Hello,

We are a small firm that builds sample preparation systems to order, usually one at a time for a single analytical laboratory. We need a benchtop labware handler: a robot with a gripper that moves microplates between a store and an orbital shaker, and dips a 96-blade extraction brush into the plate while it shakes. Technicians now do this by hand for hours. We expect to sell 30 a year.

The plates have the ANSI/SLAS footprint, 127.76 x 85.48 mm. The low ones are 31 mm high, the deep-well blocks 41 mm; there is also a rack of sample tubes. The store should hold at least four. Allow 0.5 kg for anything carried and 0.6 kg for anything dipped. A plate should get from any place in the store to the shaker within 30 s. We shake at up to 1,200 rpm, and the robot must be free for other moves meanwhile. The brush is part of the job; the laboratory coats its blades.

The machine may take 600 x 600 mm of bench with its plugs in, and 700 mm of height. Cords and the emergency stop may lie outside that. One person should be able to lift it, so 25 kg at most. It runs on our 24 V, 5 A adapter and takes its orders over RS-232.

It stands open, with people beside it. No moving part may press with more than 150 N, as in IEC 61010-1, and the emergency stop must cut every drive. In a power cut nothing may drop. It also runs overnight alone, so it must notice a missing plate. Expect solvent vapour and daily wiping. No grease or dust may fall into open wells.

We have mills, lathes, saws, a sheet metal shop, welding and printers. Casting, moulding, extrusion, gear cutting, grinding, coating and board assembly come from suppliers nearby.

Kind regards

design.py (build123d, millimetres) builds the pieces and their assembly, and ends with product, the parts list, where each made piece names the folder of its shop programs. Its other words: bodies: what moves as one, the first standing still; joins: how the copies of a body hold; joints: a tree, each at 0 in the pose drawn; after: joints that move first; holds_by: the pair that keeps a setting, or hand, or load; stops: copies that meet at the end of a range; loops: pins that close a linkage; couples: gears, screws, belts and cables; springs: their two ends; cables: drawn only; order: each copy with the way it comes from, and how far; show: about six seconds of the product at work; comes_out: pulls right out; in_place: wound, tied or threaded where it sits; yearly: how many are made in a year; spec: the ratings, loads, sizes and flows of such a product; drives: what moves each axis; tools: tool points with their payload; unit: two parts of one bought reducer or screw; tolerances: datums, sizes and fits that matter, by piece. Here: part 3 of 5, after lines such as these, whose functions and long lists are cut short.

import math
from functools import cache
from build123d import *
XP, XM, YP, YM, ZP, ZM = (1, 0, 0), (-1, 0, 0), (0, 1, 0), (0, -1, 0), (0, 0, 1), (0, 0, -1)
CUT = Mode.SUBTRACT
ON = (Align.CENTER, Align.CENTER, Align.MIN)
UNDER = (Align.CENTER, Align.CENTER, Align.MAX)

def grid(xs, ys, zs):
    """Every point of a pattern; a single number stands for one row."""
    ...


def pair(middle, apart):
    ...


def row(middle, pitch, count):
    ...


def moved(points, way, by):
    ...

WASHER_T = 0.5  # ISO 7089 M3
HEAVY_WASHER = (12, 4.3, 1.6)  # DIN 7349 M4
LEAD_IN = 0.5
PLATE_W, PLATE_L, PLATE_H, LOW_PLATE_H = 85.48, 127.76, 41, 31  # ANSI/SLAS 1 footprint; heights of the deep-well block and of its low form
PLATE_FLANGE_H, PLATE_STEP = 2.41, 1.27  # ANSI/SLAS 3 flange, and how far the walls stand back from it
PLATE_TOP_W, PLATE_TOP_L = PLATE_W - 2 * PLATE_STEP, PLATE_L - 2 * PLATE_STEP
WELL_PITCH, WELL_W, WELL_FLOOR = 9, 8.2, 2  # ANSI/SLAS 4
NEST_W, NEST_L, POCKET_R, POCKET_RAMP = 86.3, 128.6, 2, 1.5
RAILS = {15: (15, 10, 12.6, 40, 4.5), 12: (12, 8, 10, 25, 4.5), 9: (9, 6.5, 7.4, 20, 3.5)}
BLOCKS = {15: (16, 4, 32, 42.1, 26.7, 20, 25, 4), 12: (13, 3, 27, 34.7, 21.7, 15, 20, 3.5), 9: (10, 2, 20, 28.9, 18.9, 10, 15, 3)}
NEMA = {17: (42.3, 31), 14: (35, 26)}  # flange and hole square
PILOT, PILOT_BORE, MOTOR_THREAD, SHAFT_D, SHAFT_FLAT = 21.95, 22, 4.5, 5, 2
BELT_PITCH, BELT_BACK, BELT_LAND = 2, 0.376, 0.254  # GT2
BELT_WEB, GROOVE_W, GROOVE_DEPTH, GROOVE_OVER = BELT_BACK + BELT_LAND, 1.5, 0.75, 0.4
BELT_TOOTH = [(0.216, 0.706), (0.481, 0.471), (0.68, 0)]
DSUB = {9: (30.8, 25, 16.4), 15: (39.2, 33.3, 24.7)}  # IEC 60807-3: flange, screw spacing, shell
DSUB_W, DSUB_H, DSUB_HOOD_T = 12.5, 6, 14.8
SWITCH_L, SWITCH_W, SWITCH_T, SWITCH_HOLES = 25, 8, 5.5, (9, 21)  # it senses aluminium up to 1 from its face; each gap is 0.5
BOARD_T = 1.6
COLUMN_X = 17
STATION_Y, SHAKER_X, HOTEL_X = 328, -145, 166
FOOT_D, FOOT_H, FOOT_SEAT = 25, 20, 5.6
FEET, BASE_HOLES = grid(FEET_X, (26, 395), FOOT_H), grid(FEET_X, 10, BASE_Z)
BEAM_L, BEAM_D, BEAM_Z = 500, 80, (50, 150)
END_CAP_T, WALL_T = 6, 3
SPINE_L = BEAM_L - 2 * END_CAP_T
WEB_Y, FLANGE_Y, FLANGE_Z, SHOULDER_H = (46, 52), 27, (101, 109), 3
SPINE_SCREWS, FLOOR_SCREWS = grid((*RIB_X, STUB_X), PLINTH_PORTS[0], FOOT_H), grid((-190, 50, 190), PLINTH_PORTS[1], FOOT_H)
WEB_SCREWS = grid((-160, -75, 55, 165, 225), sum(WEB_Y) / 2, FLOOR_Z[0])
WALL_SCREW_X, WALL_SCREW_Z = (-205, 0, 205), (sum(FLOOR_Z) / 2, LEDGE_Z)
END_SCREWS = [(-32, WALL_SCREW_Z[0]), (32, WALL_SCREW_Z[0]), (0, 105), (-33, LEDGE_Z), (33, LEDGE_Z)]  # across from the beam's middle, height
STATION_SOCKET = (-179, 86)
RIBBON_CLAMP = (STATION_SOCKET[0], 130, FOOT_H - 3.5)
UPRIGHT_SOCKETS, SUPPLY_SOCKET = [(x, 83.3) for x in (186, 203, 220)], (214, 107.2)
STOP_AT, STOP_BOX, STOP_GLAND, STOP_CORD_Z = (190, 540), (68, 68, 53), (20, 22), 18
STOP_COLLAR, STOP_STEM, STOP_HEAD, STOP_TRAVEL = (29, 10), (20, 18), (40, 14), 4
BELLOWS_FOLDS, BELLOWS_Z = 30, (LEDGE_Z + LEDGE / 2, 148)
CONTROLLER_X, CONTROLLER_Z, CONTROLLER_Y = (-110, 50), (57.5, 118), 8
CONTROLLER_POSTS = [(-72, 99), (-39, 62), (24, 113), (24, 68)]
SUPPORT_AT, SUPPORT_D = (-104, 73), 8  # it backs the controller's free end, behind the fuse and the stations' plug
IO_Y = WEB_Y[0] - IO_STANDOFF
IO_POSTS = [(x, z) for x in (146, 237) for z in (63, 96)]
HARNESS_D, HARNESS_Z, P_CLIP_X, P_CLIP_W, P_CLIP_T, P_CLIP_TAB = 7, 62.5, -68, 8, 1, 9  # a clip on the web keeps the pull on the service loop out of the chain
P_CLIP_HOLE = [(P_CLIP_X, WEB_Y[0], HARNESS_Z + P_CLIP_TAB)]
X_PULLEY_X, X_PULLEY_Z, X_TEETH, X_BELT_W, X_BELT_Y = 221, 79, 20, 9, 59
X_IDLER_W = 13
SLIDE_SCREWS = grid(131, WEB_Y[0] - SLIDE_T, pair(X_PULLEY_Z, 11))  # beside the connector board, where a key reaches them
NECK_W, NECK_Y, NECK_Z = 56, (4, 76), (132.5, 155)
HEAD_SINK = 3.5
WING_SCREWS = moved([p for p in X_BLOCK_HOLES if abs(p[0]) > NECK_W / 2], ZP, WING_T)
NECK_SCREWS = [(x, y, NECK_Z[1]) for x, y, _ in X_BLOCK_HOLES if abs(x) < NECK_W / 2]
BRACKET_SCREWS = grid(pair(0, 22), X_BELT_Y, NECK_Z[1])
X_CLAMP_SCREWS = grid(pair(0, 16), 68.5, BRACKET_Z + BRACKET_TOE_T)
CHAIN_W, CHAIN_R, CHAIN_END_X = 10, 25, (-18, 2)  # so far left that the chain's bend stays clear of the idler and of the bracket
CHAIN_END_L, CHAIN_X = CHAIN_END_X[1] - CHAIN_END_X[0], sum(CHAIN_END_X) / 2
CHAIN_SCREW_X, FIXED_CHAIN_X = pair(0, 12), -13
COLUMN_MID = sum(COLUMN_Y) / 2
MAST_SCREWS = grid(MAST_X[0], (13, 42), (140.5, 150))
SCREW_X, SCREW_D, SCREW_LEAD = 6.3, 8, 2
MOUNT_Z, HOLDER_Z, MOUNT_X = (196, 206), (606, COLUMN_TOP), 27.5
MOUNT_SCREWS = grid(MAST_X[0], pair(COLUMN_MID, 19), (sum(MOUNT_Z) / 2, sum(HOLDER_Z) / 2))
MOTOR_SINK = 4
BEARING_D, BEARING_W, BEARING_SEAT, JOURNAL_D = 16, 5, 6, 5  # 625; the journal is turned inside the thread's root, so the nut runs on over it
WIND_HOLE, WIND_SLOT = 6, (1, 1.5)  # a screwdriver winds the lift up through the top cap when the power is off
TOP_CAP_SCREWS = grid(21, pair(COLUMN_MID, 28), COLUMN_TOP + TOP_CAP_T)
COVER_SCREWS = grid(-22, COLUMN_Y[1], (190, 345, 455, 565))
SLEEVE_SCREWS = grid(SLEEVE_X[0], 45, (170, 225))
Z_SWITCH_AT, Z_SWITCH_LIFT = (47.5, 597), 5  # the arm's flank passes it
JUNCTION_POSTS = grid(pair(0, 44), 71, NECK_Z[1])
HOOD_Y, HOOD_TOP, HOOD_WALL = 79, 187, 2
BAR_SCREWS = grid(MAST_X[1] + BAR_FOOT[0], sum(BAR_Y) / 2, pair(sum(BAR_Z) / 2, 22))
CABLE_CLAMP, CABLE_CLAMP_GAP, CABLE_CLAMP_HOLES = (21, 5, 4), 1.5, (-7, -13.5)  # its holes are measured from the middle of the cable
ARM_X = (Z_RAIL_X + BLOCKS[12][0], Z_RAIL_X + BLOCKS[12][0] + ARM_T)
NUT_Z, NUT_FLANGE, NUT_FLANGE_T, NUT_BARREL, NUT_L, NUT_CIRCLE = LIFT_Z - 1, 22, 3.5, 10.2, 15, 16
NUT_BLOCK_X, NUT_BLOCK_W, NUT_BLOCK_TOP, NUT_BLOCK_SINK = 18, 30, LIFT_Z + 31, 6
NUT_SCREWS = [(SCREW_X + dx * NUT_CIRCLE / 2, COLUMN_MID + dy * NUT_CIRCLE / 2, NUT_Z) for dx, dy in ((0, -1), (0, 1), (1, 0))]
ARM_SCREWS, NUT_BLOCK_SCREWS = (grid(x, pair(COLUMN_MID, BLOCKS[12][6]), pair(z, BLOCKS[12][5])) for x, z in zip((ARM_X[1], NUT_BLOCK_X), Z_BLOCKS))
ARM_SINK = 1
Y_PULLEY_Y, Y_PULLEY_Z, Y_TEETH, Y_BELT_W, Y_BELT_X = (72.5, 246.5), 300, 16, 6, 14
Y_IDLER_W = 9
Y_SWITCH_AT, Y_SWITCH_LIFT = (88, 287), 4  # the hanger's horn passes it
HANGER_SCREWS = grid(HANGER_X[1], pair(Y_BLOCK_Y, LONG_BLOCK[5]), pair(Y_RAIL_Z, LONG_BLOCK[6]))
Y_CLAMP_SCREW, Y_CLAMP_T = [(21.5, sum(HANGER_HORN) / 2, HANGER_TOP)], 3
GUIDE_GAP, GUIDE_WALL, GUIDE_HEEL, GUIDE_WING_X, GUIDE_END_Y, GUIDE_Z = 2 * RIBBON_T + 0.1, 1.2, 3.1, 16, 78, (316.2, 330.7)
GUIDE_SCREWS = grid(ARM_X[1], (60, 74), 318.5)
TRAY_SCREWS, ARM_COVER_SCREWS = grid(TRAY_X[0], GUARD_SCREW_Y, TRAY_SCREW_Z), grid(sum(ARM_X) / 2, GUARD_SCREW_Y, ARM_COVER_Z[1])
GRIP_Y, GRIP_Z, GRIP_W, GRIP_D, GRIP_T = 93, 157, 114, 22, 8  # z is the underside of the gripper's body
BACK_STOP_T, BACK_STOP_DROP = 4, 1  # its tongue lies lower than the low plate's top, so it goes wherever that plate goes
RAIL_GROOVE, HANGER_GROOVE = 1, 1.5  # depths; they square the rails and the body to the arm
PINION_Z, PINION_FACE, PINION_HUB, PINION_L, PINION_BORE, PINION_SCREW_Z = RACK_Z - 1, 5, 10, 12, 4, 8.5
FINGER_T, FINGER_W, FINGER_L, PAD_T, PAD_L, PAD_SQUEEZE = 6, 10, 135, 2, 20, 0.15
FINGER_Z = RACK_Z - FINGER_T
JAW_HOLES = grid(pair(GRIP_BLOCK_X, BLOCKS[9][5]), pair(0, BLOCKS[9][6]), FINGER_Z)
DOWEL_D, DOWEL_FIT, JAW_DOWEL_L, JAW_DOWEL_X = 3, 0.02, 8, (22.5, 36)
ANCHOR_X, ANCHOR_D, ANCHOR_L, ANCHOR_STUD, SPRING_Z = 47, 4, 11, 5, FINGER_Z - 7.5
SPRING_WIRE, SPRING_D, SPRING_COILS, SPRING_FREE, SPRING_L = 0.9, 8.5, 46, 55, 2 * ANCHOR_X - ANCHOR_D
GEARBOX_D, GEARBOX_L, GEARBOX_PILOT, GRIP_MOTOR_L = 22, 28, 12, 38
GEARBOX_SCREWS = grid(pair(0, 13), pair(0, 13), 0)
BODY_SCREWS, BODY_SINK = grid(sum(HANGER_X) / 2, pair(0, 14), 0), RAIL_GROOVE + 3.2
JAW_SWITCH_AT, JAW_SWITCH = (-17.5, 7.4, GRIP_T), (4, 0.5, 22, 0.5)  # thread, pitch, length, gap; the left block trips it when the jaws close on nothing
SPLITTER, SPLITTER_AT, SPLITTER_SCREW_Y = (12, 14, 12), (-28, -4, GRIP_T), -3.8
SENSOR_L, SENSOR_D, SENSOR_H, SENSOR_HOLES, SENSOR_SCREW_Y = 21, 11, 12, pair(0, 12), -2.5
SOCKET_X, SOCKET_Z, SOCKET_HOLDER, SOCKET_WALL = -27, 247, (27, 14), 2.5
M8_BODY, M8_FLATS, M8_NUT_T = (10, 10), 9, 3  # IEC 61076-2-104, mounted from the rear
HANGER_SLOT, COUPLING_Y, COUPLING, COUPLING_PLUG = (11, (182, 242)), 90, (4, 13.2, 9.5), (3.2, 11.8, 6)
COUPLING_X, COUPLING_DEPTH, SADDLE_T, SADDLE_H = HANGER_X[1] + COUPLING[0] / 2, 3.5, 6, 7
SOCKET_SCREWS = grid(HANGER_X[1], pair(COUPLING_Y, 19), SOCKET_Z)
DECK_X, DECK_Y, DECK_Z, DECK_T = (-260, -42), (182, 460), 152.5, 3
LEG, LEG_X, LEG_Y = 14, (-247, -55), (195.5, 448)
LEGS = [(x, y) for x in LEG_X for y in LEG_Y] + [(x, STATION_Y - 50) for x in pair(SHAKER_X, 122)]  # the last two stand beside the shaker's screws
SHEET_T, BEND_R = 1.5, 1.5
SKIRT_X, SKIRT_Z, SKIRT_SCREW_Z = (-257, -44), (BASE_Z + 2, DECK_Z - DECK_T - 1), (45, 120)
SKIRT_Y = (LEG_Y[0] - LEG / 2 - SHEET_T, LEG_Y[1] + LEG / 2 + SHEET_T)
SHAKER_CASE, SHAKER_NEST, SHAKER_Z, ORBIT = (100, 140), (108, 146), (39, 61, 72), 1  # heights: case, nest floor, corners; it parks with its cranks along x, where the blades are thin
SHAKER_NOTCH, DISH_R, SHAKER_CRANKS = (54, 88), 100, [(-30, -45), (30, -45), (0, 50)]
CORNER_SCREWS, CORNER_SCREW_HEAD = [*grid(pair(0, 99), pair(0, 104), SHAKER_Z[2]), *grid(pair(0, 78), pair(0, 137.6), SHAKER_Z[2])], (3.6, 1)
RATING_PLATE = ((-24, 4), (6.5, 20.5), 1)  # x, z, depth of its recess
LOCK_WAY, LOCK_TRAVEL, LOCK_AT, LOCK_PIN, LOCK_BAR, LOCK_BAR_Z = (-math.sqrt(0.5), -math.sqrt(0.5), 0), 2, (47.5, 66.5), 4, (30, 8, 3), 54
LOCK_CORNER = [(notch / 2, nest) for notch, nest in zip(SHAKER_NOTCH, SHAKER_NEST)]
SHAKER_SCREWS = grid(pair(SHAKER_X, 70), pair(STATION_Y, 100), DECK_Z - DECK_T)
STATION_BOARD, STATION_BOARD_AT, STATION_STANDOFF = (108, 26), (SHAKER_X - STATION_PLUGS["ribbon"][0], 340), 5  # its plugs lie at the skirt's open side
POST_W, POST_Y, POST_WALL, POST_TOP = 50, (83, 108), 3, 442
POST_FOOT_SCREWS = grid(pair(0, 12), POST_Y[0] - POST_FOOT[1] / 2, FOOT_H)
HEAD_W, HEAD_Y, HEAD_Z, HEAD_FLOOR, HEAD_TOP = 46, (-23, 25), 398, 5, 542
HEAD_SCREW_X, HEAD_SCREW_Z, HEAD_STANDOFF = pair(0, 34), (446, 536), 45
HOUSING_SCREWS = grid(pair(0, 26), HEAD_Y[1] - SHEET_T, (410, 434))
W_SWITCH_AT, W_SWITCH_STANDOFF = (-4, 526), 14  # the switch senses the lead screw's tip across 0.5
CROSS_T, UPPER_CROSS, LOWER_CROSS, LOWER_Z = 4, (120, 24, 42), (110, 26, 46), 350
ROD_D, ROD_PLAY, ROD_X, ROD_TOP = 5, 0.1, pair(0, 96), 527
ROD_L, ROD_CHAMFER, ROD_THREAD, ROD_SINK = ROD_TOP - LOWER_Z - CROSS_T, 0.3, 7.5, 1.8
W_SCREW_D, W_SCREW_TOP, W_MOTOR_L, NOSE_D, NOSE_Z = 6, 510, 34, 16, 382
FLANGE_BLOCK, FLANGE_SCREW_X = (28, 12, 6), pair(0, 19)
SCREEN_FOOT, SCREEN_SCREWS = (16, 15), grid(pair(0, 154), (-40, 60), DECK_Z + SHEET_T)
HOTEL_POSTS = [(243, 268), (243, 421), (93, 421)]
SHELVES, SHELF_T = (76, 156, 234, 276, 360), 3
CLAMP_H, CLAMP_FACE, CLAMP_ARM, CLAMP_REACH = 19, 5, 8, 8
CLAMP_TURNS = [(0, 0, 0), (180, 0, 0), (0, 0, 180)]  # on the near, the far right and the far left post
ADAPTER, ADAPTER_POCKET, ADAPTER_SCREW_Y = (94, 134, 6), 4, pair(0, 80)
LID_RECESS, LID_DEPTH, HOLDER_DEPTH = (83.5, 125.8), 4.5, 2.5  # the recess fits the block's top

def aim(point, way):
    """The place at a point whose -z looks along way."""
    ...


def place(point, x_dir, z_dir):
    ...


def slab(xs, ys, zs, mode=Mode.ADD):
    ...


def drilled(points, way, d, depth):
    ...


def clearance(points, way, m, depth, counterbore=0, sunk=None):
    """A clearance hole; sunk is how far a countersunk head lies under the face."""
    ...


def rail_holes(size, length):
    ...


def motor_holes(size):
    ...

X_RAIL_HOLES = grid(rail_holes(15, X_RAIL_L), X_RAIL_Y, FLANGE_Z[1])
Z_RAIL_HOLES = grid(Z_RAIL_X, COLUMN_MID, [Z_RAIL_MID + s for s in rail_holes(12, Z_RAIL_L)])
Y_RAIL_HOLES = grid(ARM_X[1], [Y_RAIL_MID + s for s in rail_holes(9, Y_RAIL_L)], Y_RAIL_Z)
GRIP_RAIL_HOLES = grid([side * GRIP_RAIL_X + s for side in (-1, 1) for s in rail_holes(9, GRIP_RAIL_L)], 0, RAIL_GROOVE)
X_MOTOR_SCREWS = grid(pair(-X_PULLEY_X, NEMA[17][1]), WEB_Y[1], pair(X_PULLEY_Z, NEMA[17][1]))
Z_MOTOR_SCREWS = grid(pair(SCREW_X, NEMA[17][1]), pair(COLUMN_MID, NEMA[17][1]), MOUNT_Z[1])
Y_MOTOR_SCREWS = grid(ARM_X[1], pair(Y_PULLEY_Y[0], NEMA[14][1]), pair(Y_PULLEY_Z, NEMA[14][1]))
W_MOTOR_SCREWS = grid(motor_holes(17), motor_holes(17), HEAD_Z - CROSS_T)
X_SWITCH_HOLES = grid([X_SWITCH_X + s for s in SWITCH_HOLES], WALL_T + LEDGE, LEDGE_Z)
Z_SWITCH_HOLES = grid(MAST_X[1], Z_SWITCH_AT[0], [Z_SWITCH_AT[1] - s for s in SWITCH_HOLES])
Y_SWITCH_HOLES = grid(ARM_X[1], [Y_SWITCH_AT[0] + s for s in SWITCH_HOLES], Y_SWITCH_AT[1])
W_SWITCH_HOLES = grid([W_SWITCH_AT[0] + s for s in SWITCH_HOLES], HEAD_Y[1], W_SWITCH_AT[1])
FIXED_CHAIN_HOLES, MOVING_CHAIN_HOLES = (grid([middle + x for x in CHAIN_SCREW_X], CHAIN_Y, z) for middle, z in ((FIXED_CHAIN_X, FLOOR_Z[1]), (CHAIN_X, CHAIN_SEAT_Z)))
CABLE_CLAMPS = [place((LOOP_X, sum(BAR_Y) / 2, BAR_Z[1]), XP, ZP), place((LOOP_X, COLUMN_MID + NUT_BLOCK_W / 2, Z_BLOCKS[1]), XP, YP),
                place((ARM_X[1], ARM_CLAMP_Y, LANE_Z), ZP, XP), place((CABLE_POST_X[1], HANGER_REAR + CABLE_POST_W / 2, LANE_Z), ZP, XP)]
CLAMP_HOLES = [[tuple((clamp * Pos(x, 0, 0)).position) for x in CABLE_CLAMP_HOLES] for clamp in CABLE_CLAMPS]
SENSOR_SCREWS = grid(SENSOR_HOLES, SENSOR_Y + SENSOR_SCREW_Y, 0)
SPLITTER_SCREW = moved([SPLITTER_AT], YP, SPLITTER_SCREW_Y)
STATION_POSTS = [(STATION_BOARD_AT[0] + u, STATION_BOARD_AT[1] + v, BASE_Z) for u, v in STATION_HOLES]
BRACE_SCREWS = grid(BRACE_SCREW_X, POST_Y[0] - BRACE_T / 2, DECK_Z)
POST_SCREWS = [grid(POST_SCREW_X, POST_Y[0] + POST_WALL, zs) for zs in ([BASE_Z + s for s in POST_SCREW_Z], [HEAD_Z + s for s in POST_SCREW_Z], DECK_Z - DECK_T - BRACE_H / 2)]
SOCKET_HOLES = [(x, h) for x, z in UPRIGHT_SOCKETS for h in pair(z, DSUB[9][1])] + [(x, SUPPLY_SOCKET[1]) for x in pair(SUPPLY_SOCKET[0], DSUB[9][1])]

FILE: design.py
def make_ribbon_clamp():
    """Its adhesive back lies on z = 0."""
    with BuildPart() as clamp:
        slab(pair(0, 28), pair(0, 16), (-6.5, 0))
        slab(pair(0, 22), pair(0, 16), pair(RIBBON_CLAMP[2] - FOOT_H, 3), mode=CUT)
    return clamp.part


def make_p_clip():
    """The bundle runs along x through the origin; the doubled tab stands up, its back on the wall at +y."""
    r = HARNESS_D / 2 + P_CLIP_T
    with BuildPart() as clip:
        with BuildSketch(Plane.YZ):
            Circle(r)
            with Locations((r, 0)):
                Rectangle(2 * P_CLIP_T, P_CLIP_TAB + P_CLIP_W / 2, align=(Align.MAX, Align.MIN))
            Circle(HARNESS_D / 2, mode=CUT)
        extrude(amount=P_CLIP_W / 2, both=True)
        clearance([(0, r, P_CLIP_TAB)], YM, 3, 2 * P_CLIP_T)
    return clip.part


@cache
def make_dowel(length):
    with BuildPart() as pin:
        Cylinder(DOWEL_D / 2, length, align=ON)
        chamfer(pin.edges().filter_by(GeomType.CIRCLE), 0.3)
    return pin.part


def make_spring_anchor():
    """A post with an M3 stud and a groove for the spring's hook; it stands on z = 0."""
    with BuildPart() as anchor:
        Cylinder(1.5, ANCHOR_STUD, align=UNDER)
        with BuildSketch():
            RegularPolygon(2.5, 6, major_radius=False)
        extrude(amount=3)
        Cylinder(ANCHOR_D / 2, ANCHOR_L, align=ON)
        with BuildSketch(Plane.XY.offset(FINGER_Z - SPRING_Z)):
            Circle(ANCHOR_D)
            Circle(ANCHOR_D / 2 - SPRING_WIRE, mode=CUT)
        extrude(amount=SPRING_WIRE, both=True, mode=CUT)
    return anchor.part


def make_rubber_foot():
    with BuildPart() as foot:
        Cone(FOOT_D / 2 - 2, FOOT_D / 2, FOOT_H, align=UNDER)
        fillet(foot.edges().group_by(Axis.Z)[0], 1.9)
        drilled([(0, 0, 0)], ZM, 5.3, FOOT_H)
        drilled([(0, 0, -FOOT_H)], ZP, 11, FOOT_H - FOOT_SEAT)
        drilled([(0, 0, -FOOT_SEAT)], ZP, 12.6, 1)  # the moulded-in washer
    return foot.part


def make_foot_washer():
    with BuildPart() as washer:
        with Locations((0, 0, -FOOT_SEAT)):
            Cylinder(6.3, 1, align=ON)
        drilled([(0, 0, 0)], ZM, 5.3, FOOT_H)
    return washer.part


def make_buffer(d, length, stud=5):
    with BuildPart() as buffer:
        Cylinder(d / 2, length, align=ON)
        chamfer(buffer.edges().group_by(Axis.Z)[-1], 0.5)
        Cylinder(1.5, stud, align=UNDER)
    return buffer.part


def make_board_support():
    with BuildPart() as support:
        Cylinder(SUPPORT_D / 2, CONTROLLER_Y - WALL_T, align=ON)
        fillet(support.edges().group_by(Axis.Z)[-1], 1)
    return support.part


def rail_section(size, play=0):
    width, h, waist, _, _ = RAILS[size]
    w, n = width / 2 + play, waist / 2 + play
    half = [(w, -play), (w, h * 0.45), (n, h * 0.58), (n, h * 0.68), (w, h * 0.8), (w, h * 0.95 + play), (w - h * 0.05, h + play)]
    return half + [(-y, z) for y, z in half[::-1]]


@cache
def make_rail(size, length):
    with BuildPart() as rail:
        with BuildSketch(Plane.YZ):
            Polygon(*rail_section(size), align=None)
        extrude(amount=length / 2, both=True)
        holes = grid(rail_holes(size, length), 0, RAILS[size][1])
        drilled(holes, ZM, 3.5, RAILS[size][1])
        drilled(holes, ZM, 6, RAILS[size][4])
    return rail.part


@cache
def make_block(size, sizes=None):
    high, gap, width, length, steel, along, across, deep = sizes or BLOCKS[size]
    with BuildPart() as block:
        slab(pair(0, steel), pair(0, width), (gap, high))
        slab(pair(0, length), pair(0, width - 0.6), (gap, high - 0.5))  # return caps and wipers
        with BuildSketch(Plane.YZ):
            Polygon(*rail_section(size, 0.15), align=None)
        extrude(amount=length / 2, both=True, mode=CUT)
        drilled(grid(pair(0, along), pair(0, across), high), ZM, 3, deep)
    return block.part


def motor_slice(size, zs):
    with BuildSketch() as square:
        Rectangle(NEMA[size][0], NEMA[size][0])
        chamfer(square.vertices(), NEMA[size][0] / 9)
    extrude(Plane.XY.offset(zs[0]) * square.sketch, amount=zs[1] - zs[0], dir=ZP)


@cache
def make_motor_caps(size, length, bore, socket=True):
    """Both end shields of a stepper; the flange lies on z = 0 and the leads leave at -y."""
    side = NEMA[size][0] / 2
    with BuildPart() as caps:
        motor_slice(size, (-7, 0))
        motor_slice(size, (-length, 8 - length))
        Cylinder(PILOT / 2, 2, align=ON)
        drilled([(0, 0, 2)], ZM, bore + 0.2, length + (2 if bore == NOSE_D else 0))
        drilled(grid(motor_holes(size), motor_holes(size), 0), ZM, 3, MOTOR_THREAD)
        if socket:
            slab(pair(0, 14), (-side - 5, -side), (1 - length, 7 - length))
            slab(pair(0, 12), (-side - 5, -side - 1), (2 - length, 6 - length), mode=CUT)
    return caps.part


@cache
def make_motor_stator(size, length):
    with BuildPart() as stator:
        motor_slice(size, (8 - length, -7))
        drilled([(0, 0, 0)], ZM, PILOT + 0.4, length)
    return stator.part


def motor_rotor(length):
    with Locations((0, 0, -7.3)):
        Cylinder(PILOT / 2, length - 15.6, align=UNDER)


def make_motor_shaft(length, out):
    with BuildPart() as shaft:
        with Locations((0, 0, out)):
            Cylinder(SHAFT_D / 2, out + length - 2.5, align=UNDER)
        chamfer(shaft.edges().group_by(Axis.Z)[-1], 0.3)
        motor_rotor(length)
        slab(pair(0, SHAFT_D), (SHAFT_FLAT, SHAFT_D), (4, out), mode=CUT)
    return shaft.part


def make_lift_screw(length, out):
    with BuildPart() as screw:
        with Locations((0, 0, out - BEARING_SEAT)):
            Cylinder(SCREW_D / 2, out - BEARING_SEAT + length - 2.5, align=UNDER)
            Cylinder((JOURNAL_D - 0.03) / 2, BEARING_SEAT, align=ON)
        chamfer(screw.edges().group_by(Axis.Z)[-1], LEAD_IN)
        slab(pair(0, JOURNAL_D), pair(0, WIND_SLOT[0]), (out - WIND_SLOT[1], out), mode=CUT)
        motor_rotor(length)
    return screw.part


def make_lift_nut():
    with BuildPart() as nut:
        Cylinder(NUT_FLANGE / 2, NUT_FLANGE_T, align=UNDER)
        with PolarLocations(NUT_CIRCLE / 2, 4):
            Cylinder(1.75, NUT_FLANGE_T, align=UNDER, mode=CUT)
        with Locations((0, 0, -NUT_FLANGE_T - 1.5)):
            Cylinder(NUT_BARREL / 2, NUT_L, align=ON)
            Cylinder(SCREW_D / 2 + 0.05, NUT_L, align=ON, mode=CUT)
    return nut.part


def make_head_rotor():
    """The linear stepper's hollow rotor with its polymer nut, which shows below the cross plate."""
    out = HEAD_Z + HEAD_FLOOR - NOSE_Z
    with BuildPart() as rotor:
        with Locations((0, 0, out)):
            Cylinder(NOSE_D / 2, out + W_MOTOR_L - 1, align=UNDER)
        motor_rotor(W_MOTOR_L)
        drilled([(0, 0, out)], ZM, W_SCREW_D + 0.1, out + W_MOTOR_L)
    return rotor.part


def make_head_screw():
    with BuildPart() as screw:
        Cylinder(W_SCREW_D / 2, W_SCREW_TOP - LOWER_Z - CROSS_T - FLANGE_BLOCK[2], align=ON)
        Cylinder(2, FLANGE_BLOCK[2] - 0.5, align=UNDER)  # M4 end
    return screw.part


def make_grip_motor():
    """NEMA 8 stepper with its planetary gearbox; the flange lies on z = 0 and the shaft points down."""
    with BuildPart() as motor:
        Cylinder(GEARBOX_D / 2, GEARBOX_L, align=ON)
        Cylinder((GEARBOX_PILOT - 0.04) / 2, 2, align=UNDER)
        with BuildSketch(Plane.XY.offset(GEARBOX_L)) as square:
            Rectangle(20, 20)
            chamfer(square.vertices(), 2)
        extrude(amount=GRIP_MOTOR_L)
        slab((-15, -10), pair(0, 12), (GEARBOX_L + GRIP_MOTOR_L - 7, GEARBOX_L + GRIP_MOTOR_L - 1))  # socket
        drilled([(0, 0, -2)], ZP, PINION_BORE + 0.2, 12)
        drilled(GEARBOX_SCREWS, ZP, 2, 4)
    return motor.part


def make_grip_shaft():
    low = PINION_Z - GRIP_T
    with BuildPart() as shaft:
        with Locations((0, 0, low)):
            Cylinder(PINION_BORE / 2 - 0.01, 9.5 - low, align=ON)
        slab(pair(0, PINION_BORE), (1.5, PINION_BORE), (low, low + 14), mode=CUT)
    return shaft.part


def pulley_sizes(teeth, belt):
    """Radius over the teeth, radius of flanges and hub, length of the toothed part with its flanges, length of the hub."""
    r = teeth * BELT_PITCH / (2 * math.pi) - BELT_LAND
    return r, {20: 8, 16: 6.5}[teeth], belt + 3, {20: 7, 16: 6}[teeth]


def make_pulley(teeth, belt, hub_side):
    """The middle of the belt lies on z = 0."""
    r, flange, drum, hub = pulley_sizes(teeth, belt)
    with BuildPart() as pulley:
        with BuildSketch():
            Circle(r)
            with PolarLocations(r, teeth):
                SlotOverall(1.6, 1.3, mode=CUT)
        extrude(amount=drum / 2 - 1, both=True)
        with Locations((0, 0, (drum - 1) / 2), (0, 0, (1 - drum) / 2)):
            Cylinder(flange, 1)
        with Locations((0, 0, hub_side * (drum + hub) / 2)):
            Cylinder(flange, hub)
        Cylinder(SHAFT_D / 2, 2 * (drum + hub), mode=CUT)
        drilled([(0, 0, hub_side * (drum + hub) / 2)], YP, 3, flange)
    return pulley.part


def make_idler(teeth, width, bore):
    """A flanged wheel on two ball bearings, with their outer rings."""
    r, flange, _, _ = pulley_sizes(teeth, 0)
    with BuildPart() as idler:
        Cylinder(r - BELT_TOOTH[0][1], width - 1)
        with Locations((0, 0, width / 2 - 0.9), (0, 0, 0.9 - width / 2)):
            Cylinder(flange, 0.8)
        Cylinder(bore / 2 + 1.1, width, mode=CUT)
    return idler.part


def make_belt(teeth, centres, width):
    """An endless GT2 belt round two like pulleys, the first on the origin."""
    r = teeth * BELT_PITCH / (2 * math.pi)

    def spot(s, h):
        for centre, side in ((0, 1), (centres, -1)):
            if s < centres:
                return centre + side * s, side * (r + h)
            s -= centres
            if s < math.pi * r:
                return centres - centre + side * (r + h) * math.sin(s / r), side * (r + h) * math.cos(s / r)
            s -= math.pi * r

    tooth = [(-u, -BELT_LAND - deep) for u, deep in BELT_TOOTH[::-2]] + [(u, -BELT_LAND - deep) for u, deep in BELT_TOOTH[::2]]
    inside = [spot((k + 0.5) * BELT_PITCH + u, h) for k in range(round(2 * centres / BELT_PITCH) + teeth) for u, h in tooth]
    with BuildSketch() as back:
        with Locations((centres / 2, 0)):
            SlotCenterToCenter(centres, 2 * (r + BELT_BACK))
    with BuildPart() as belt:
        extrude(Face(back.sketch.face().outer_wire(), [Wire.make_polygon(inside)]).moved(Pos(0, 0, -width / 2)), amount=width, dir=ZP)
    return belt.part


def make_bellows(length):
    low, high = BELLOWS_Z
    inner, side = length - 2, BEAM_D / 2 - WALL_T - 0.5
    ridge = [(1 + inner * k / (2 * BELLOWS_FOLDS), high if k % 2 == 0 else low + 2) for k in range(2 * BELLOWS_FOLDS + 1)]
    with BuildPart() as bellows:
        with BuildSketch(Plane.XZ):
            Polygon(*ridge, *[(x, z - 2) for x, z in ridge[::-1]], align=None)
            with Locations((0.5, (low + high) / 2), (length - 0.5, (low + high) / 2)):
                Rectangle(1, high - low)  # end stiffeners with hook-and-loop tape
        extrude(amount=side, both=True)
        with BuildSketch(Plane.XY.offset(low)):  # the folded-down sides
            for sign in (-1, 1):
                fold = [(x, sign * (side - (0.2 if z == high else 1.5))) for x, z in ridge]
                Polygon(*(fold + [(x, y - sign * 0.6) for x, y in fold[::-1]])[::-sign], align=None)
        extrude(amount=high - low - 0.3)
    return bellows.part


def make_chain_end():
    with BuildPart() as end:
        slab(pair(0, CHAIN_END_L), pair(0, CHAIN_W), (0, CHAIN_W))
        slab(pair(0, CHAIN_END_L), pair(0, CHAIN_W - 2), (2, CHAIN_W), mode=CUT)
        clearance(grid(CHAIN_SCREW_X, 0, 2), ZM, 3, 2, sunk=0)
    return end.part


def make_home_switch():
    with BuildPart() as switch:
        slab((0, SWITCH_L), pair(0, SWITCH_W), (0, SWITCH_T))
        clearance(grid(SWITCH_HOLES, 0, SWITCH_T), ZM, 3, SWITCH_T, sunk=0)
    return switch.part


def make_plate_sensor():
    """It looks along +y; its screws stand behind its middle."""
    with BuildPart() as sensor:
        slab(pair(0, SENSOR_L), pair(0, SENSOR_D), (0, SENSOR_H))
        fillet(sensor.edges().filter_by(Axis.Z), 1)
        drilled(grid(SENSOR_HOLES, SENSOR_SCREW_Y, 0), ZP, 3.2, SENSOR_H)
        drilled([(0, SENSOR_D / 2, SENSOR_H - 4)], YM, 5, 0.5)
    return sensor.part

def make_jaw_switch():
    """A threaded barrel with its lock nut, which stands on z = 0."""
    d, _, length, gap = JAW_SWITCH
    with BuildPart() as switch:
        with Locations((0, 0, RAIL_GROOVE - BLOCKS[9][1] + gap - GRIP_T)):
            Cylinder(d / 2, length, align=ON)
        with BuildSketch():
            RegularPolygon(3, 6, major_radius=False)
        extrude(amount=2)
    return switch.part


def make_lead_splitter():
    with BuildPart() as splitter:
        Box(*SPLITTER, align=ON)
        fillet(splitter.edges().filter_by(Axis.Z), 2)
        drilled([(0, SPLITTER_SCREW_Y, 0)], ZP, 3.2, SPLITTER[2])
    return splitter.part


def d_shell(pins, grown=0):
    with BuildSketch() as shell:
        Trapezoid(DSUB[pins][2] + 1 + 2 * grown, 8 + 2 * grown, 80)
        fillet(shell.vertices(), 2 + grown)
    return shell.sketch


@cache
def make_d_socket(pins, behind, dense=False):
    """The flange's back lies on z = 0, the mouth looks up; two hexagon posts take the plug's screws. dense: three rows of five in the 9-pin shell."""
    flange, apart, _ = DSUB[pins]
    rows = [(y, row(shift, 2.29, 5)) for y, shift in ((-1.98, 0.3), (0, -0.85), (1.98, 0.3))] if dense else [(-1.42, row(0, 2.74, pins // 2 + 1)), (1.42, row(0, 2.74, pins // 2))]
    with BuildPart() as socket:
        with BuildSketch():
            RectangleRounded(flange, DSUB_W, 1)
        extrude(amount=1)
        extrude(d_shell(pins), amount=DSUB_H)
        with BuildSketch():
            with GridLocations(apart, 0, 2, 1):
                RegularPolygon(2.4, 6, major_radius=False, rotation=30)
        extrude(amount=DSUB_H)
        drilled(grid(pair(0, apart), 0, DSUB_H), ZM, 3, DSUB_H - 1)
        drilled([(x, y, DSUB_H) for y, xs in rows for x in xs], ZM, 1.1, 4)
        if pins == 9:
            slab(pair(0, flange), pair(0, DSUB_W), (-behind, 0))
            drilled(grid(pair(0, apart), 0, -behind), ZP, 3, behind - 0.5)  # threaded inserts for the board's screws
        else:
            slab(pair(0, DSUB[pins][2]), pair(0, 10), (-behind, 0))
            with Locations(*grid(pair(0, apart), 0, 0)):
                Cylinder(1.5, WALL_T, align=UNDER)
    return socket.part


def hood_screws(pins, length):
    """Where the two screws of a split hood enter it."""
    return grid(pair(0, DSUB[pins][0] - 15), DSUB_HOOD_T / 2, DSUB_H + length / 4)


@cache
def make_d_plug(pins, length, boot):
    """The hood of a D plug, drawn about its socket's origin."""
    width, square = DSUB[pins][0] + 1, DSUB_H + 0.4 * length
    with BuildPart() as plug:
        with BuildSketch(Plane.XZ) as side:
            Polygon((-width / 2, DSUB_H), (width / 2, DSUB_H), (width / 2, square), (width / 2 - 7, square), (width / 2 - 9, DSUB_H + length),
                    (9 - width / 2, DSUB_H + length), (7 - width / 2, square), (-width / 2, square), align=None)
        extrude(amount=DSUB_HOOD_T / 2, both=True)
        chamfer(plug.edges().filter_by(Axis.Z), 1.5)
        extrude(Plane.XY.offset(1.2) * (d_shell(pins, 0.6) - d_shell(pins, 0.05)), amount=DSUB_H - 1.2)
        drilled(grid(pair(0, DSUB[pins][1]), 0, DSUB_H), ZP, 3.2, 0.4 * length)
        if boot:
            with Locations((0, 0, DSUB_H + length)):
                Cone(5.5, 4, boot, align=ON)
        else:  # a split hood, held by two screws
            drilled(hood_screws(pins, length), YM, 4, 1.5)
    return plug.part


@cache
def make_plug_screws(pins, length, split=False):
    square = DSUB_H + 0.4 * length
    with BuildPart() as screws:
        with Locations(*grid(pair(0, DSUB[pins][1]), 0, square)):
            Cylinder(1.5, square - 2, align=UNDER)
            Cylinder(2.6, 0.35 * length + 4, align=ON)
        if split:
            with Locations(*[aim(p, YM) for p in hood_screws(pins, length)]):
                Cylinder(1.9, 1.5, align=UNDER)
                Box(4, 0.6, 0.7, align=UNDER, mode=CUT)
    return screws.part


def make_stop_box():
    """A control station of base and lid, with the button's collar on top and the cord's gland at -y."""
    (width, depth, high), (gland, out) = STOP_BOX, STOP_GLAND
    with BuildPart() as box:
        with BuildSketch():
            RectangleRounded(width, depth, 6)
        extrude(amount=high)
        fillet(box.edges().group_by(Axis.Z)[-1], 3)
        with BuildSketch(Plane.XY.offset(0.6 * high)):  # the lid's seam
            RectangleRounded(width + 1, depth + 1, 6)
            RectangleRounded(width - 1, depth - 1, 5.5, mode=CUT)
        extrude(amount=0.6, mode=CUT)
        with Locations((0, 0, high)):
            Cylinder(STOP_COLLAR[0] / 2, STOP_COLLAR[1], align=ON)
        drilled([(0, 0, high + STOP_COLLAR[1])], ZM, STOP_STEM[0] + 0.2, STOP_STEM[1] + 1)
        with BuildSketch(Plane.XZ.offset(depth / 2)):
            with Locations((0, STOP_CORD_Z)):
                RegularPolygon(gland / 2, 6, major_radius=False)
        extrude(amount=out / 2)
        with Locations(aim((0, -(depth + out) / 2, STOP_CORD_Z), YP)):
            Cone(gland / 2 - 0.5, gland / 3, out / 2, align=ON)
    return box.part


def make_stop_button():
    with BuildPart() as button:
        with Locations((0, 0, STOP_BOX[2] + STOP_COLLAR[1] + STOP_TRAVEL)):
            Cylinder(STOP_HEAD[0] / 2, STOP_HEAD[1], align=ON)
            Cylinder(STOP_STEM[0] / 2, STOP_STEM[1], align=UNDER)
        fillet(button.edges().group_by(Axis.Z)[-1], 7)
    return button.part


def make_coupling():
    """The half with the pins, about its middle; four ears stand above and below the saddle."""
    thick, width, high = COUPLING
    with BuildPart() as coupling:
        Box(thick, width + 2, high)
        for side in (-1, 1):
            slab(pair(0, thick), (side * width / 2, side * width), pair(0, SADDLE_H + 0.2), mode=CUT)
        slab(pair(0, COUPLING_PLUG[0]), pair(0, COUPLING_PLUG[1]), (high / 2 - COUPLING_DEPTH, high / 2), mode=CUT)
    return coupling.part


def make_coupling_plug():
    with BuildPart() as plug:
        with Locations((0, 0, COUPLING[2] / 2 - COUPLING_DEPTH)):
            Box(*COUPLING_PLUG, align=ON)
    return plug.part


def make_m8_socket():
    """The outside of the wall that it is mounted in lies on z = 0."""
    with BuildPart() as socket:
        with BuildSketch(Plane.XY.offset(-SOCKET_WALL)):
            Circle(M8_BODY[0] / 2)
            Rectangle(M8_FLATS, M8_BODY[0], mode=Mode.INTERSECT)
        extrude(amount=-M8_BODY[1])
        with Locations((0, 0, -SOCKET_WALL)):
            Cylinder(4, SOCKET_WALL + M8_NUT_T + 6, align=ON)
    return socket.part


def make_m8_lock_nut():
    with BuildPart() as nut:
        with BuildSketch():
            RegularPolygon(5, 6, major_radius=False)
            Circle(4, mode=CUT)
        extrude(amount=M8_NUT_T)
    return nut.part


def make_m8_nut():
    with BuildPart() as nut:
        Cylinder(4.8, 8, align=ON)
        drilled([(0, 0, 0)], ZP, 8, 6)
    return nut.part


def make_m8_plug():
    with BuildPart() as plug:
        Cylinder(4.8, 20, align=ON)
        with Locations((0, 0, 20)):
            Cone(4.8, 3.4, 6, align=ON)
    return plug.part


def make_post_cap():
    with BuildPart() as cap:
        with BuildSketch():
            RectangleRounded(POST_W, POST_Y[1] - POST_Y[0], POST_WALL)
        extrude(amount=2)
        slab(pair(0, POST_W - 2 * POST_WALL), pair(0, POST_Y[1] - POST_Y[0] - 2 * POST_WALL), (-7, 0))
    return cap.part


def make_slot_nut():
    with BuildPart() as nut:
        with BuildSketch(Plane.YZ.offset(-4)):
            Polygon((-4, 0), (-4, -2.4), (-2.7, -3.7), (2.7, -3.7), (4, -2.4), (4, 0), (2.4, 0), (2.4, 0.8), (-2.4, 0.8), (-2.4, 0), align=None)
        extrude(amount=11.5, dir=XP)
        with Locations((5.9, 0, -3.5)):
            Sphere(1)  # the sprung ball that keeps it where it is put
        Cylinder(2, 10, mode=CUT)
    return nut.part


SHAKER_FEET = [(pair(x, 17), (side * SHAKER_CASE[1] / 2, side * (SHAKER_CASE[1] / 2 - 8)), (0, 8.5)) for x in pair(0, 70) for side in (-1, 1)]


def make_shaker_case():
    top, (xs, zs, deep) = SHAKER_Z[0] - 0.5, RATING_PLATE
    with BuildPart() as case:
        with BuildSketch():
            RectangleRounded(*SHAKER_CASE, 4)
            with Locations(*[(0, y) for y in pair(0, SHAKER_CASE[1] + 2 * (DISH_R - 3))]):
                Circle(DISH_R, mode=CUT)  # the ends are dished like the nest's
        extrude(amount=top)
        with BuildSketch(Plane.XY.offset(zs[0])):  # the rating plate's recess
            with Locations((0, deep + 3 - DISH_R - SHAKER_CASE[1] / 2)):
                Circle(DISH_R)
            with Locations((sum(xs) / 2, -SHAKER_CASE[1] / 2)):
                Rectangle(xs[1] - xs[0], 10, mode=Mode.INTERSECT)
        extrude(amount=zs[1] - zs[0], mode=CUT)
        slab(pair(0, SHAKER_CASE[0] - 8), pair(0, SHAKER_CASE[1] - 20), (9, top - 8), mode=CUT)
        for foot in SHAKER_FEET:
            slab(*foot, mode=CUT)
        drilled([(ORBIT, 0, top)], ZM, 10.1, top - 3)
        drilled([(x + ORBIT, y, top) for x, y in SHAKER_CRANKS], ZM, 8.1, 7)
        drilled([(x - SHAKER_X, y - STATION_Y, 0) for x, y, _ in SHAKER_SCREWS], ZP, 4, 8)
        drilled(grid(SHAKER_CASE[0] / 2, pair(0, 90), (8, 28)), XM, 4, 1)  # the case screws
    return case.part


def make_shaker_feet():
    with BuildPart() as feet:
        for foot in SHAKER_FEET:
            slab(*foot)
    return feet.part


def make_shaker_eccentric():
    """Rotor, counterweight and crank pin, about the pin."""
    with BuildPart() as eccentric:
        with Locations((ORBIT, 0, 3.2)):
            Cylinder(5, SHAKER_Z[0] - 3.4, align=ON)
        with Locations((ORBIT, 0, 9.5)):
            Cylinder(17, 11, align=ON)
        with Locations((ORBIT + 12, 0, 22)):
            Cylinder(14, 7, align=ON)
        with Locations((0, 0, SHAKER_Z[0] - 0.2)):
            Cylinder(3, 10, align=ON)
    return eccentric.part


def make_shaker_crank():
    with BuildPart() as crank:
        with Locations((ORBIT, 0, SHAKER_Z[0] - 0.2)):
            Cylinder(4, 7.1, align=UNDER)
        with Locations((0, 0, SHAKER_Z[0] - 0.2)):
            Cylinder(2.5, 10, align=ON)
        with Locations((0, 0, SHAKER_Z[0] + 8.1)):
            Cylinder(4, 1.7, align=ON)  # the head that keeps the nest down
    return crank.part


def nest_liner():
    """The white face of the shaker's nest, which folds down its long sides and tucks into them."""
    with BuildPart() as liner:
        slab(pair(0, NEST_W), pair(0, NEST_L), (SHAKER_Z[1] - 1, SHAKER_Z[1]))
        slab(pair(0, SHAKER_NOTCH[0]), (0, SHAKER_NEST[1] / 2), (SHAKER_Z[1] - 1, SHAKER_Z[1]))
        slab(pair(0, SHAKER_NEST[0]), pair(0, SHAKER_NOTCH[1]), (SHAKER_Z[0] + 3.5, SHAKER_Z[1]))
        slab(pair(0, SHAKER_NEST[0] - 2), pair(0, SHAKER_NOTCH[1]), (SHAKER_Z[0] + 4.5, SHAKER_Z[1] - 1), mode=CUT)
        slab(pair(0, SHAKER_NEST[0] - 8), pair(0, SHAKER_NOTCH[1]), (SHAKER_Z[0], SHAKER_Z[1] - 1), mode=CUT)
    return liner.part


@cache
def nest_with_corners():
    low, floor, top = SHAKER_Z
    with BuildPart() as nest:
        with BuildSketch(Plane.XY.offset(low)):
            RectangleRounded(*SHAKER_NEST, 7)
            with Locations(*[(0, y) for y in pair(0, SHAKER_NEST[1] + 2 * (DISH_R - 4))]):
                Circle(DISH_R, mode=CUT)  # the ends are dished
        extrude(amount=top - low)
        fillet(nest.faces().sort_by(Axis.Z)[-1].edges(), 2)
        fillet(nest.faces().sort_by(Axis.Z)[0].edges(), 3)
        slab(pair(0, NEST_W), pair(0, NEST_L), (floor, top), mode=CUT)
        with BuildSketch(Plane.XY.offset(top - 4)):
            Rectangle(NEST_W, NEST_L)
        extrude(amount=4, taper=-30, mode=CUT)  # lead-in
        slab(pair(0, SHAKER_NOTCH[0]), pair(0, 2 * SHAKER_NEST[1]), (floor, top), mode=CUT)
        slab(pair(0, 2 * SHAKER_NEST[0]), pair(0, SHAKER_NOTCH[1]), (floor, top), mode=CUT)
        with Locations(*CORNER_SCREWS):
            Cone(CORNER_SCREW_HEAD[0] / 2, CORNER_SCREW_HEAD[0] / 3, CORNER_SCREW_HEAD[1], align=ON)
            Cylinder(0.65, CORNER_SCREW_HEAD[1], align=ON, mode=CUT)
    return nest.part


def lock_slide(play=0, travel=0):
    """The pin and the bar that guide the lock's jaw in the nest; with play and travel, their way."""
    (length, width, high), along = LOCK_BAR, Plane((*LOCK_AT, LOCK_BAR_Z - play), LOCK_WAY, ZP)
    with BuildPart() as slide:
        with BuildSketch(along):
            with Locations(((length + travel - LOCK_PIN) / 2 - 0.5, 0)):
                Rectangle(length + travel, width + 2 * play)
        extrude(amount=high + 2 * play)
        with BuildSketch(along):
            with Locations((travel / 2, 0)):
                RectangleRounded(LOCK_PIN + travel + 2 * play, LOCK_PIN + 2 * play, 1.5)
        extrude(amount=SHAKER_Z[1] + 1 - LOCK_BAR_Z)
    return slide.part


def make_shaker_jaw():
    with BuildPart() as jaw:
        add(nest_with_corners())
        slab(*LOCK_CORNER, (SHAKER_Z[1] + 0.2, 2 * SHAKER_Z[2]), mode=Mode.INTERSECT)
        add(lock_slide())
    return jaw.part


def make_shaker_nest():
    low, floor, top = SHAKER_Z
    with BuildPart() as nest:
        add(nest_with_corners())
        slab(*LOCK_CORNER, (floor, 2 * top), mode=CUT)
        add(lock_slide(0.1, LOCK_TRAVEL), mode=CUT)
        add(nest_liner(), mode=CUT)
        drilled([(0, 0, low)], ZP, 6.1, 10)
        drilled([(x, y, low) for x, y in SHAKER_CRANKS], ZP, 5.1, 10)
        drilled([(x, y, low + 8) for x, y in SHAKER_CRANKS], ZP, 8.4, floor - low)
    return nest.part


def make_shaker_liner():
    with BuildPart() as liner:
        add(nest_liner())
        slab(pair(0, SHAKER_NOTCH[0]), (SHAKER_NEST[1] / 2 - 4, SHAKER_NEST[1]), SHAKER_Z[:2], mode=CUT)
    return liner.part


def make_deep_well_block(high):  # ANSI/SLAS 1, 3 and 4
    with BuildPart() as block:
        with BuildSketch():
            RectangleRounded(PLATE_W, PLATE_L, 3.2)
        extrude(amount=PLATE_FLANGE_H)
        with BuildSketch():
            RectangleRounded(PLATE_TOP_W, PLATE_TOP_L, 2.5)
        extrude(amount=high)
        with BuildSketch(Plane.XY.offset(PLATE_FLANGE_H)):  # flutes between the ribs of its ends
            with GridLocations(WELL_PITCH, PLATE_TOP_L, 7, 2):
                Rectangle(2.5, 2)
        extrude(amount=high - PLATE_FLANGE_H - LID_DEPTH, mode=CUT)
        with BuildSketch(Plane.XY.offset(high)):
            with GridLocations(WELL_PITCH, WELL_PITCH, 8, 12):
                Rectangle(WELL_W, WELL_W)
        extrude(amount=WELL_FLOOR - high, mode=CUT)
        with BuildSketch():
            Rectangle(PLATE_TOP_W - 3, PLATE_TOP_L - 3)
            Rectangle(8 * WELL_PITCH + 1, 12 * WELL_PITCH + 1, mode=CUT)
        extrude(amount=high - 1.5, mode=CUT)
    return block.part


TUBE_RACK_H, TUBE_H, RACK_RIBS = 35, 15, row(0, 29, 3)


def tube_rack_frame():
    """The pale frame of the tube rack: long walls and the ribs on its ends."""
    with BuildPart() as frame:
        slab(pair(0, PLATE_W), pair(0, PLATE_L - 1), (0, TUBE_RACK_H))
        slab(pair(0, PLATE_W - 2), pair(0, PLATE_L), (2, TUBE_RACK_H), mode=CUT)
        for x, y in ((x, y) for x in RACK_RIBS for y in pair(0, PLATE_L - 2)):
            slab(pair(x, 2), pair(y, 2), (0, TUBE_RACK_H))
    return frame.part


def make_tube_rack():
    with BuildPart() as rack:
        slab(pair(0, PLATE_W - 2), pair(0, PLATE_L - 1), (2, TUBE_RACK_H))
        slab(pair(0, PLATE_W - 6), pair(0, PLATE_L - 7), (2, TUBE_RACK_H - 2), mode=CUT)
        add(tube_rack_frame(), mode=CUT)
    return rack.part


def make_tubes():
    with BuildPart() as tubes:
        with BuildSketch(Plane.XY.offset(TUBE_RACK_H)):
            Rectangle(8 * WELL_PITCH + 2, 12 * WELL_PITCH + 2)
        extrude(amount=1)
        with BuildSketch(Plane.XY.offset(TUBE_RACK_H)):
            with GridLocations(WELL_PITCH, WELL_PITCH, 8, 12):
                Circle(3.9)
        extrude(amount=TUBE_H)
    return tubes.part


# ---- Places
COLUMN = Pos(COLUMN_X, 0, 0)
GRIPPER = Pos(COLUMN_X, GRIP_Y, GRIP_Z)
HEAD = Pos(SHAKER_X, STATION_Y, 0)
SHAKER = Pos(SHAKER_X, STATION_Y, DECK_Z)
FIXED = Location()
X_MOTOR_L, Z_MOTOR_L, Y_MOTOR_L = 40, 23, 26
X_MOTOR = place((-X_PULLEY_X, WEB_Y[0], X_PULLEY_Z), ZM, YP)
Z_MOTOR = COLUMN * place((SCREW_X, COLUMN_MID, MOUNT_Z[0]), XM, ZP)
Y_MOTOR = COLUMN * place((ARM_X[0], Y_PULLEY_Y[0], Y_PULLEY_Z), ZP, XP)
W_MOTOR = HEAD * place((0, 0, HEAD_Z + HEAD_FLOOR), XP, ZM)
X_PULLEY = X_MOTOR * Pos(0, 0, X_BELT_Y - WEB_Y[0])
Y_PULLEY = Y_MOTOR * Pos(0, 0, Y_BELT_X - ARM_X[0])
X_IDLER = place((X_PULLEY_X, X_BELT_Y, X_PULLEY_Z), XP, YP)
Y_IDLER = COLUMN * place((Y_BELT_X, Y_PULLEY_Y[1], Y_PULLEY_Z), YP, XP)
X_SPACER_L, Y_SPACER_L = X_BELT_Y - X_IDLER_W / 2 - WEB_Y[0], Y_BELT_X - Y_IDLER_W / 2 - ARM_X[1]
BEARING_Z = HOLDER_Z[1] - BEARING_SEAT
SOCKET_BODY = 6
SOCKET_Y = IO_Y - BOARD_T - SOCKET_BODY
IO_SOCKETS = [place((x, SOCKET_Y, z), ZP, YM) for x, z in UPRIGHT_SOCKETS] + [place((SUPPLY_SOCKET[0], SOCKET_Y, SUPPLY_SOCKET[1]), XP, YM)]
STATION_PLUG = place((STATION_SOCKET[0], 0, STATION_SOCKET[1]), ZP, YM)
DATA_HOOD, DATA_BOOT, SUPPLY_HOOD, STATION_HOOD = 36, 12, 24, 34
M8_SOCKET = COLUMN * place((SOCKET_X, COUPLING_Y, SOCKET_Z), YP, XM)
GRIPPER_COUPLING = COLUMN * Pos(COUPLING_X, COUPLING_Y, SOCKET_Z)
JAWS = [GRIPPER, GRIPPER * Rot(0, 0, 180)]
FINGERS = [GRIPPER * Pos(0, 0, FINGER_Z + FINGER_T / 2) * Rot(0, turn, 0) for turn in (0, 180)]
CLAMPS = [Pos(x, y, z - SHELF_T - CLAMP_H / 2) * Rot(*turn) for z in SHELVES for (x, y), turn in zip(HOTEL_POSTS, CLAMP_TURNS)]
NESTED = SHELVES[:-1]  # the top shelf carries the rack adapter instead of locators
LOADED = (SHELVES[0], SHELVES[1], SHELVES[3])  # the third shelf has 39 of room, and is the low plate's
LIDS = [Pos(HOTEL_X, STATION_Y, z + PLATE_H - LID_DEPTH) for z in LOADED[:2]]
BRUSH = Pos(HOTEL_X, STATION_Y, LOADED[2] + PLATE_H - HOLDER_DEPTH)
TUBE_RACK = Pos(HOTEL_X, STATION_Y, SHELVES[-1] + ADAPTER[2] - ADAPTER_POCKET)
BELLOWS = [(-SPINE_L / 2, COLUMN_X - NECK_W / 2), (COLUMN_X + NECK_W / 2, SPINE_L / 2)]


def at(frame, points, way, offset=0):
    """Places of screws that point along way, their heads' seats offset from the points."""
    return [frame * aim(p, way) for p in moved(points, way, offset)]


CAP, SUNK, BUTTON, SET, TAPPING = "ISO4762", "ISO10642", "ISO7380", "ISO4026", "TAPPING"
SCREWS = {  # standard, thread, length, places; those of the rails are class 12.9, the others A2-70
    "Foot screw": (CAP, 5, 12, at(FIXED, FEET, ZP, -FOOT_SEAT - 1)),
    "Web screw": (SUNK, 3, 12, at(FIXED, WEB_SCREWS, ZP, 0.1)),
    "Spine screw": (CAP, 5, 45, at(FIXED, SPINE_SCREWS, ZP)),
    "Floor screw": (CAP, 5, 40, at(FIXED, FLOOR_SCREWS, ZP)),
    "X rail screw": (CAP, 3, 12, at(FIXED, X_RAIL_HOLES, ZM, RAILS[15][4] - RAILS[15][1])),
    "X motor screw": (CAP, 3, 10, at(FIXED, X_MOTOR_SCREWS, YM)),
    "X pulley set screw, thread lock": (SET, 3, 6, at(X_PULLEY, [(0, SHAFT_FLAT + 6, sum(pulley_sizes(X_TEETH, X_BELT_W)[2:]) / 2)], YM)),
    "Idler slide screw": (CAP, 3, 12, at(FIXED, SLIDE_SCREWS, YP)),
    "X idler axle, thread lock": (CAP, 5, 25, at(X_IDLER, [(0, 0, X_IDLER_W / 2)], ZM)),
    "X belt clamp screw": (CAP, 3, 10, at(COLUMN, X_CLAMP_SCREWS, ZM)),
    "Wing screw": (CAP, 3, 6, at(COLUMN, WING_SCREWS, ZM, HEAD_SINK)),
    "Neck screw": (CAP, 3, 30, at(COLUMN, NECK_SCREWS, ZM, HEAD_SINK)),
    "Bracket screw": (CAP, 3, 35, at(COLUMN, BRACKET_SCREWS, ZM, HEAD_SINK)),
    "Fixed chain screw": (SUNK, 3, 6, at(FIXED, FIXED_CHAIN_HOLES, ZM, -2)),
    "Harness clip screw": (BUTTON, 3, 8, at(FIXED, P_CLIP_HOLE, YP, -2 * P_CLIP_T)),
    "Moving chain screw": (SUNK, 3, 6, at(COLUMN, MOVING_CHAIN_HOLES, ZM, -2)),
    "Mast screw": (SUNK, 4, 20, at(COLUMN, MAST_SCREWS, XP)),
    "Mount screw": (SUNK, 4, 20, at(COLUMN, MOUNT_SCREWS[::2], XP)),
    "Holder screw": (SUNK, 4, 20, at(COLUMN, MOUNT_SCREWS[1::2], XP)),
    "Z rail screw": (CAP, 3, 10, at(COLUMN, Z_RAIL_HOLES, XM, RAILS[12][4] - RAILS[12][1])),
    "Z motor screw": (CAP, 3, 10, at(COLUMN, Z_MOTOR_SCREWS, ZM, MOTOR_SINK)),
    "Z switch screw": (SUNK, 3, 16, at(COLUMN, Z_SWITCH_HOLES, XM, -SWITCH_T - Z_SWITCH_LIFT)),
    "Cable bar screw": (CAP, 3, 10, at(COLUMN, BAR_SCREWS, XM)),
    "Bar clamp screw": (TAPPING, 2.2, 13, at(COLUMN, CLAMP_HOLES[0], ZM, -CABLE_CLAMP[2])),
    "Cable clamp screw": (CAP, 2, 8, [COLUMN * clamp * Pos(x, 0, CABLE_CLAMP[2]) for clamp in CABLE_CLAMPS[1:] for x in CABLE_CLAMP_HOLES]),
    "Cable guide screw": (CAP, 2, 8, at(COLUMN, GUIDE_SCREWS, XM, -GUIDE_GAP - GUIDE_WALL)),
    "Nut screw": (CAP, 3, 8, at(COLUMN, NUT_SCREWS, ZP, -NUT_FLANGE_T)),
    "Nut block screw": (CAP, 3, 20, at(COLUMN, NUT_BLOCK_SCREWS, XM, NUT_BLOCK_SINK)),
    "Arm screw": (SUNK, 3, 8, at(COLUMN, ARM_SCREWS, XM, ARM_SINK)),
    "Y rail screw": (CAP, 3, 8, at(COLUMN, Y_RAIL_HOLES, XM, RAILS[9][4] - RAILS[9][1])),
    "Y motor screw": (CAP, 3, 10, at(COLUMN, Y_MOTOR_SCREWS, XM)),
    "Y pulley set screw, thread lock": (SET, 3, 4, at(Y_PULLEY, [(0, SHAFT_FLAT + 4, -sum(pulley_sizes(Y_TEETH, Y_BELT_W)[2:]) / 2)], YM)),
    "Y idler axle": (CAP, 3, 30, at(Y_IDLER, [(0, 0, Y_IDLER_W / 2)], ZM)),
    "Y switch screw": (SUNK, 3, 14, at(COLUMN, Y_SWITCH_HOLES, XM, -SWITCH_T - Y_SWITCH_LIFT)),
    "Tray screw": (BUTTON, 3, 6, at(COLUMN, TRAY_SCREWS, XP)),
    "Arm cover screw": (BUTTON, 3, 6, at(COLUMN, ARM_COVER_SCREWS, ZM)),
    "Hanger screw": (CAP, 3, 14, at(COLUMN, HANGER_SCREWS, XM, HEAD_SINK)),
    "Y belt clamp screw": (CAP, 3, 8, at(COLUMN, Y_CLAMP_SCREW, ZM, -Y_CLAMP_T - BELT_WEB)),
    "Socket holder screw": (TAPPING, 2.9, 32, at(COLUMN, SOCKET_SCREWS, XM, -SADDLE_T)),
    "Gripper body screw": (CAP, 3, 10, at(GRIPPER, BODY_SCREWS, ZP, BODY_SINK)),
    "Gearbox screw": (CAP, 2, 10, at(GRIPPER, GEARBOX_SCREWS, ZP)),
    "Grip rail screw": (CAP, 3, 8, at(GRIPPER, GRIP_RAIL_HOLES, ZP, RAILS[9][4] - RAILS[9][1])),
    "Pinion set screw, thread lock": (SET, 3, 3, at(GRIPPER, [(0, 1.5 + 3, PINION_Z + PINION_SCREW_Z)], YM)),
    "Finger screw": (BUTTON, 3, 12, [p for jaw in JAWS for p in at(jaw, JAW_HOLES, ZP)]),
    "Plate sensor screw": (CAP, 3, 20, at(GRIPPER, SENSOR_SCREWS, ZP, -SENSOR_H - BACK_STOP_T)),
    "Splitter screw": (CAP, 3, 16, at(GRIPPER, SPLITTER_SCREW, ZM, -SPLITTER[2])),
    "Cover screw": (SUNK, 3, 8, at(COLUMN, COVER_SCREWS, YM)),
    "Sleeve screw": (BUTTON, 3, 8, at(COLUMN, SLEEVE_SCREWS, XP)),
    "Top cap screw": (SUNK, 3, 10, at(COLUMN, TOP_CAP_SCREWS, ZM)),
    "Hood screw": (CAP, 3, 30, at(COLUMN, JUNCTION_POSTS, ZM, NECK_Z[1] - HOOD_TOP)),
    "End cap screw": (CAP, 3, 12, [p for side, way in ((-1, XP), (1, XM)) for p in at(FIXED, [(side * BEAM_L / 2, BEAM_D / 2 + y, z) for y, z in END_SCREWS], way)]),
    "X switch screw": (SUNK, 3, 12, at(FIXED, X_SWITCH_HOLES, YM, -SWITCH_T - WASHER_T)),
    "Connector board screw": (BUTTON, 3, 6, at(FIXED, [(x, IO_Y - BOARD_T, z) for x, z in IO_POSTS], YP)),
    "Socket screw": (BUTTON, 3, 6, at(FIXED, [(x, IO_Y, z) for x, z in SOCKET_HOLES], YM)),
    "Controller screw": (BUTTON, 3, 6, at(FIXED, [(x, CONTROLLER_Y + BOARD_T, z) for x, z in CONTROLLER_POSTS], YM)),
    "Rear panel screw": (SUNK, 3, 8, at(FIXED, grid(WALL_SCREW_X, 0, WALL_SCREW_Z), YP)),
    "Front wall screw": (SUNK, 3, 8, at(FIXED, grid(WALL_SCREW_X, BEAM_D, WALL_SCREW_Z), YM)),
    "Leg screw, thread lock": (CAP, 4, 14, at(FIXED, [(x, y, FOOT_H) for x, y in LEGS], ZP)),
    "Skirt screw": (BUTTON, 4, 10, at(FIXED, grid(LEG_X, SKIRT_Y[0], SKIRT_SCREW_Z), YP) + at(FIXED, grid(LEG_X, SKIRT_Y[1], SKIRT_SCREW_Z), YM)),
    "Deck screw, thread lock": (SUNK, 3, 10, at(FIXED, [(x, y, DECK_Z) for x, y in LEGS], ZM)),
    "Brace screw, thread lock": (SUNK, 4, 12, at(HEAD, BRACE_SCREWS, ZM)),
    "Screen screw, thread lock": (BUTTON, 3, 6, at(HEAD, SCREEN_SCREWS, ZM)),
    "Shaker screw, thread lock": (BUTTON, 4, 10, at(FIXED, SHAKER_SCREWS, ZP, -HEAVY_WASHER[2])),
    "Station board screw": (BUTTON, 3, 5, at(FIXED, STATION_POSTS, ZM, -STATION_STANDOFF - BOARD_T)),
    "Post foot screw": (CAP, 5, 16, at(HEAD, POST_FOOT_SCREWS, ZP)),
    "Post screw": (CAP, 4, 12, at(HEAD, POST_SCREWS[0] + POST_SCREWS[2], YM)),
    "Head arm screw": (CAP, 4, 12, at(HEAD, POST_SCREWS[1], YM)),
    "Housing screw": (BUTTON, 3, 6, at(HEAD, HOUSING_SCREWS, YP)),
    "W motor screw": (CAP, 3, 12, at(HEAD, W_MOTOR_SCREWS, ZP)),

    "Head standoff screw": (BUTTON, 3, 6, at(HEAD, grid(HEAD_SCREW_X, HEAD_Y[1], HEAD_SCREW_Z) + W_SWITCH_HOLES, YM)),
    "W switch screw": (SUNK, 3, 10, at(HEAD, W_SWITCH_HOLES, YP, -SHEET_T - W_SWITCH_STANDOFF - WASHER_T - SWITCH_T)),
    "Head cover screw": (BUTTON, 3, 6, at(HEAD, grid(HEAD_SCREW_X, HEAD_Y[0], HEAD_SCREW_Z), YP)),
    "Rod screw, thread lock": (BUTTON, 3, 8, at(HEAD, grid(ROD_X, 0, LOWER_Z), ZP, ROD_SINK)),
    "Rod stop screw, thread lock": (BUTTON, 3, 6, at(HEAD, grid(ROD_X, 0, ROD_TOP + WASHER_T), ZM)),
    "Flange screw": (BUTTON, 3, 10, at(HEAD, grid(FLANGE_SCREW_X, 0, LOWER_Z + CROSS_T + FLANGE_BLOCK[2]), ZM)),
    "Flange set screw, thread lock": (SET, 3, 4, at(HEAD, [(0, -FLANGE_BLOCK[1] / 2, LOWER_Z + CROSS_T + FLANGE_BLOCK[2] / 2)], YP)),
    "Hotel post screw": (CAP, 5, 16, at(FIXED, [(x, y, FOOT_H) for x, y in HOTEL_POSTS], ZP)),
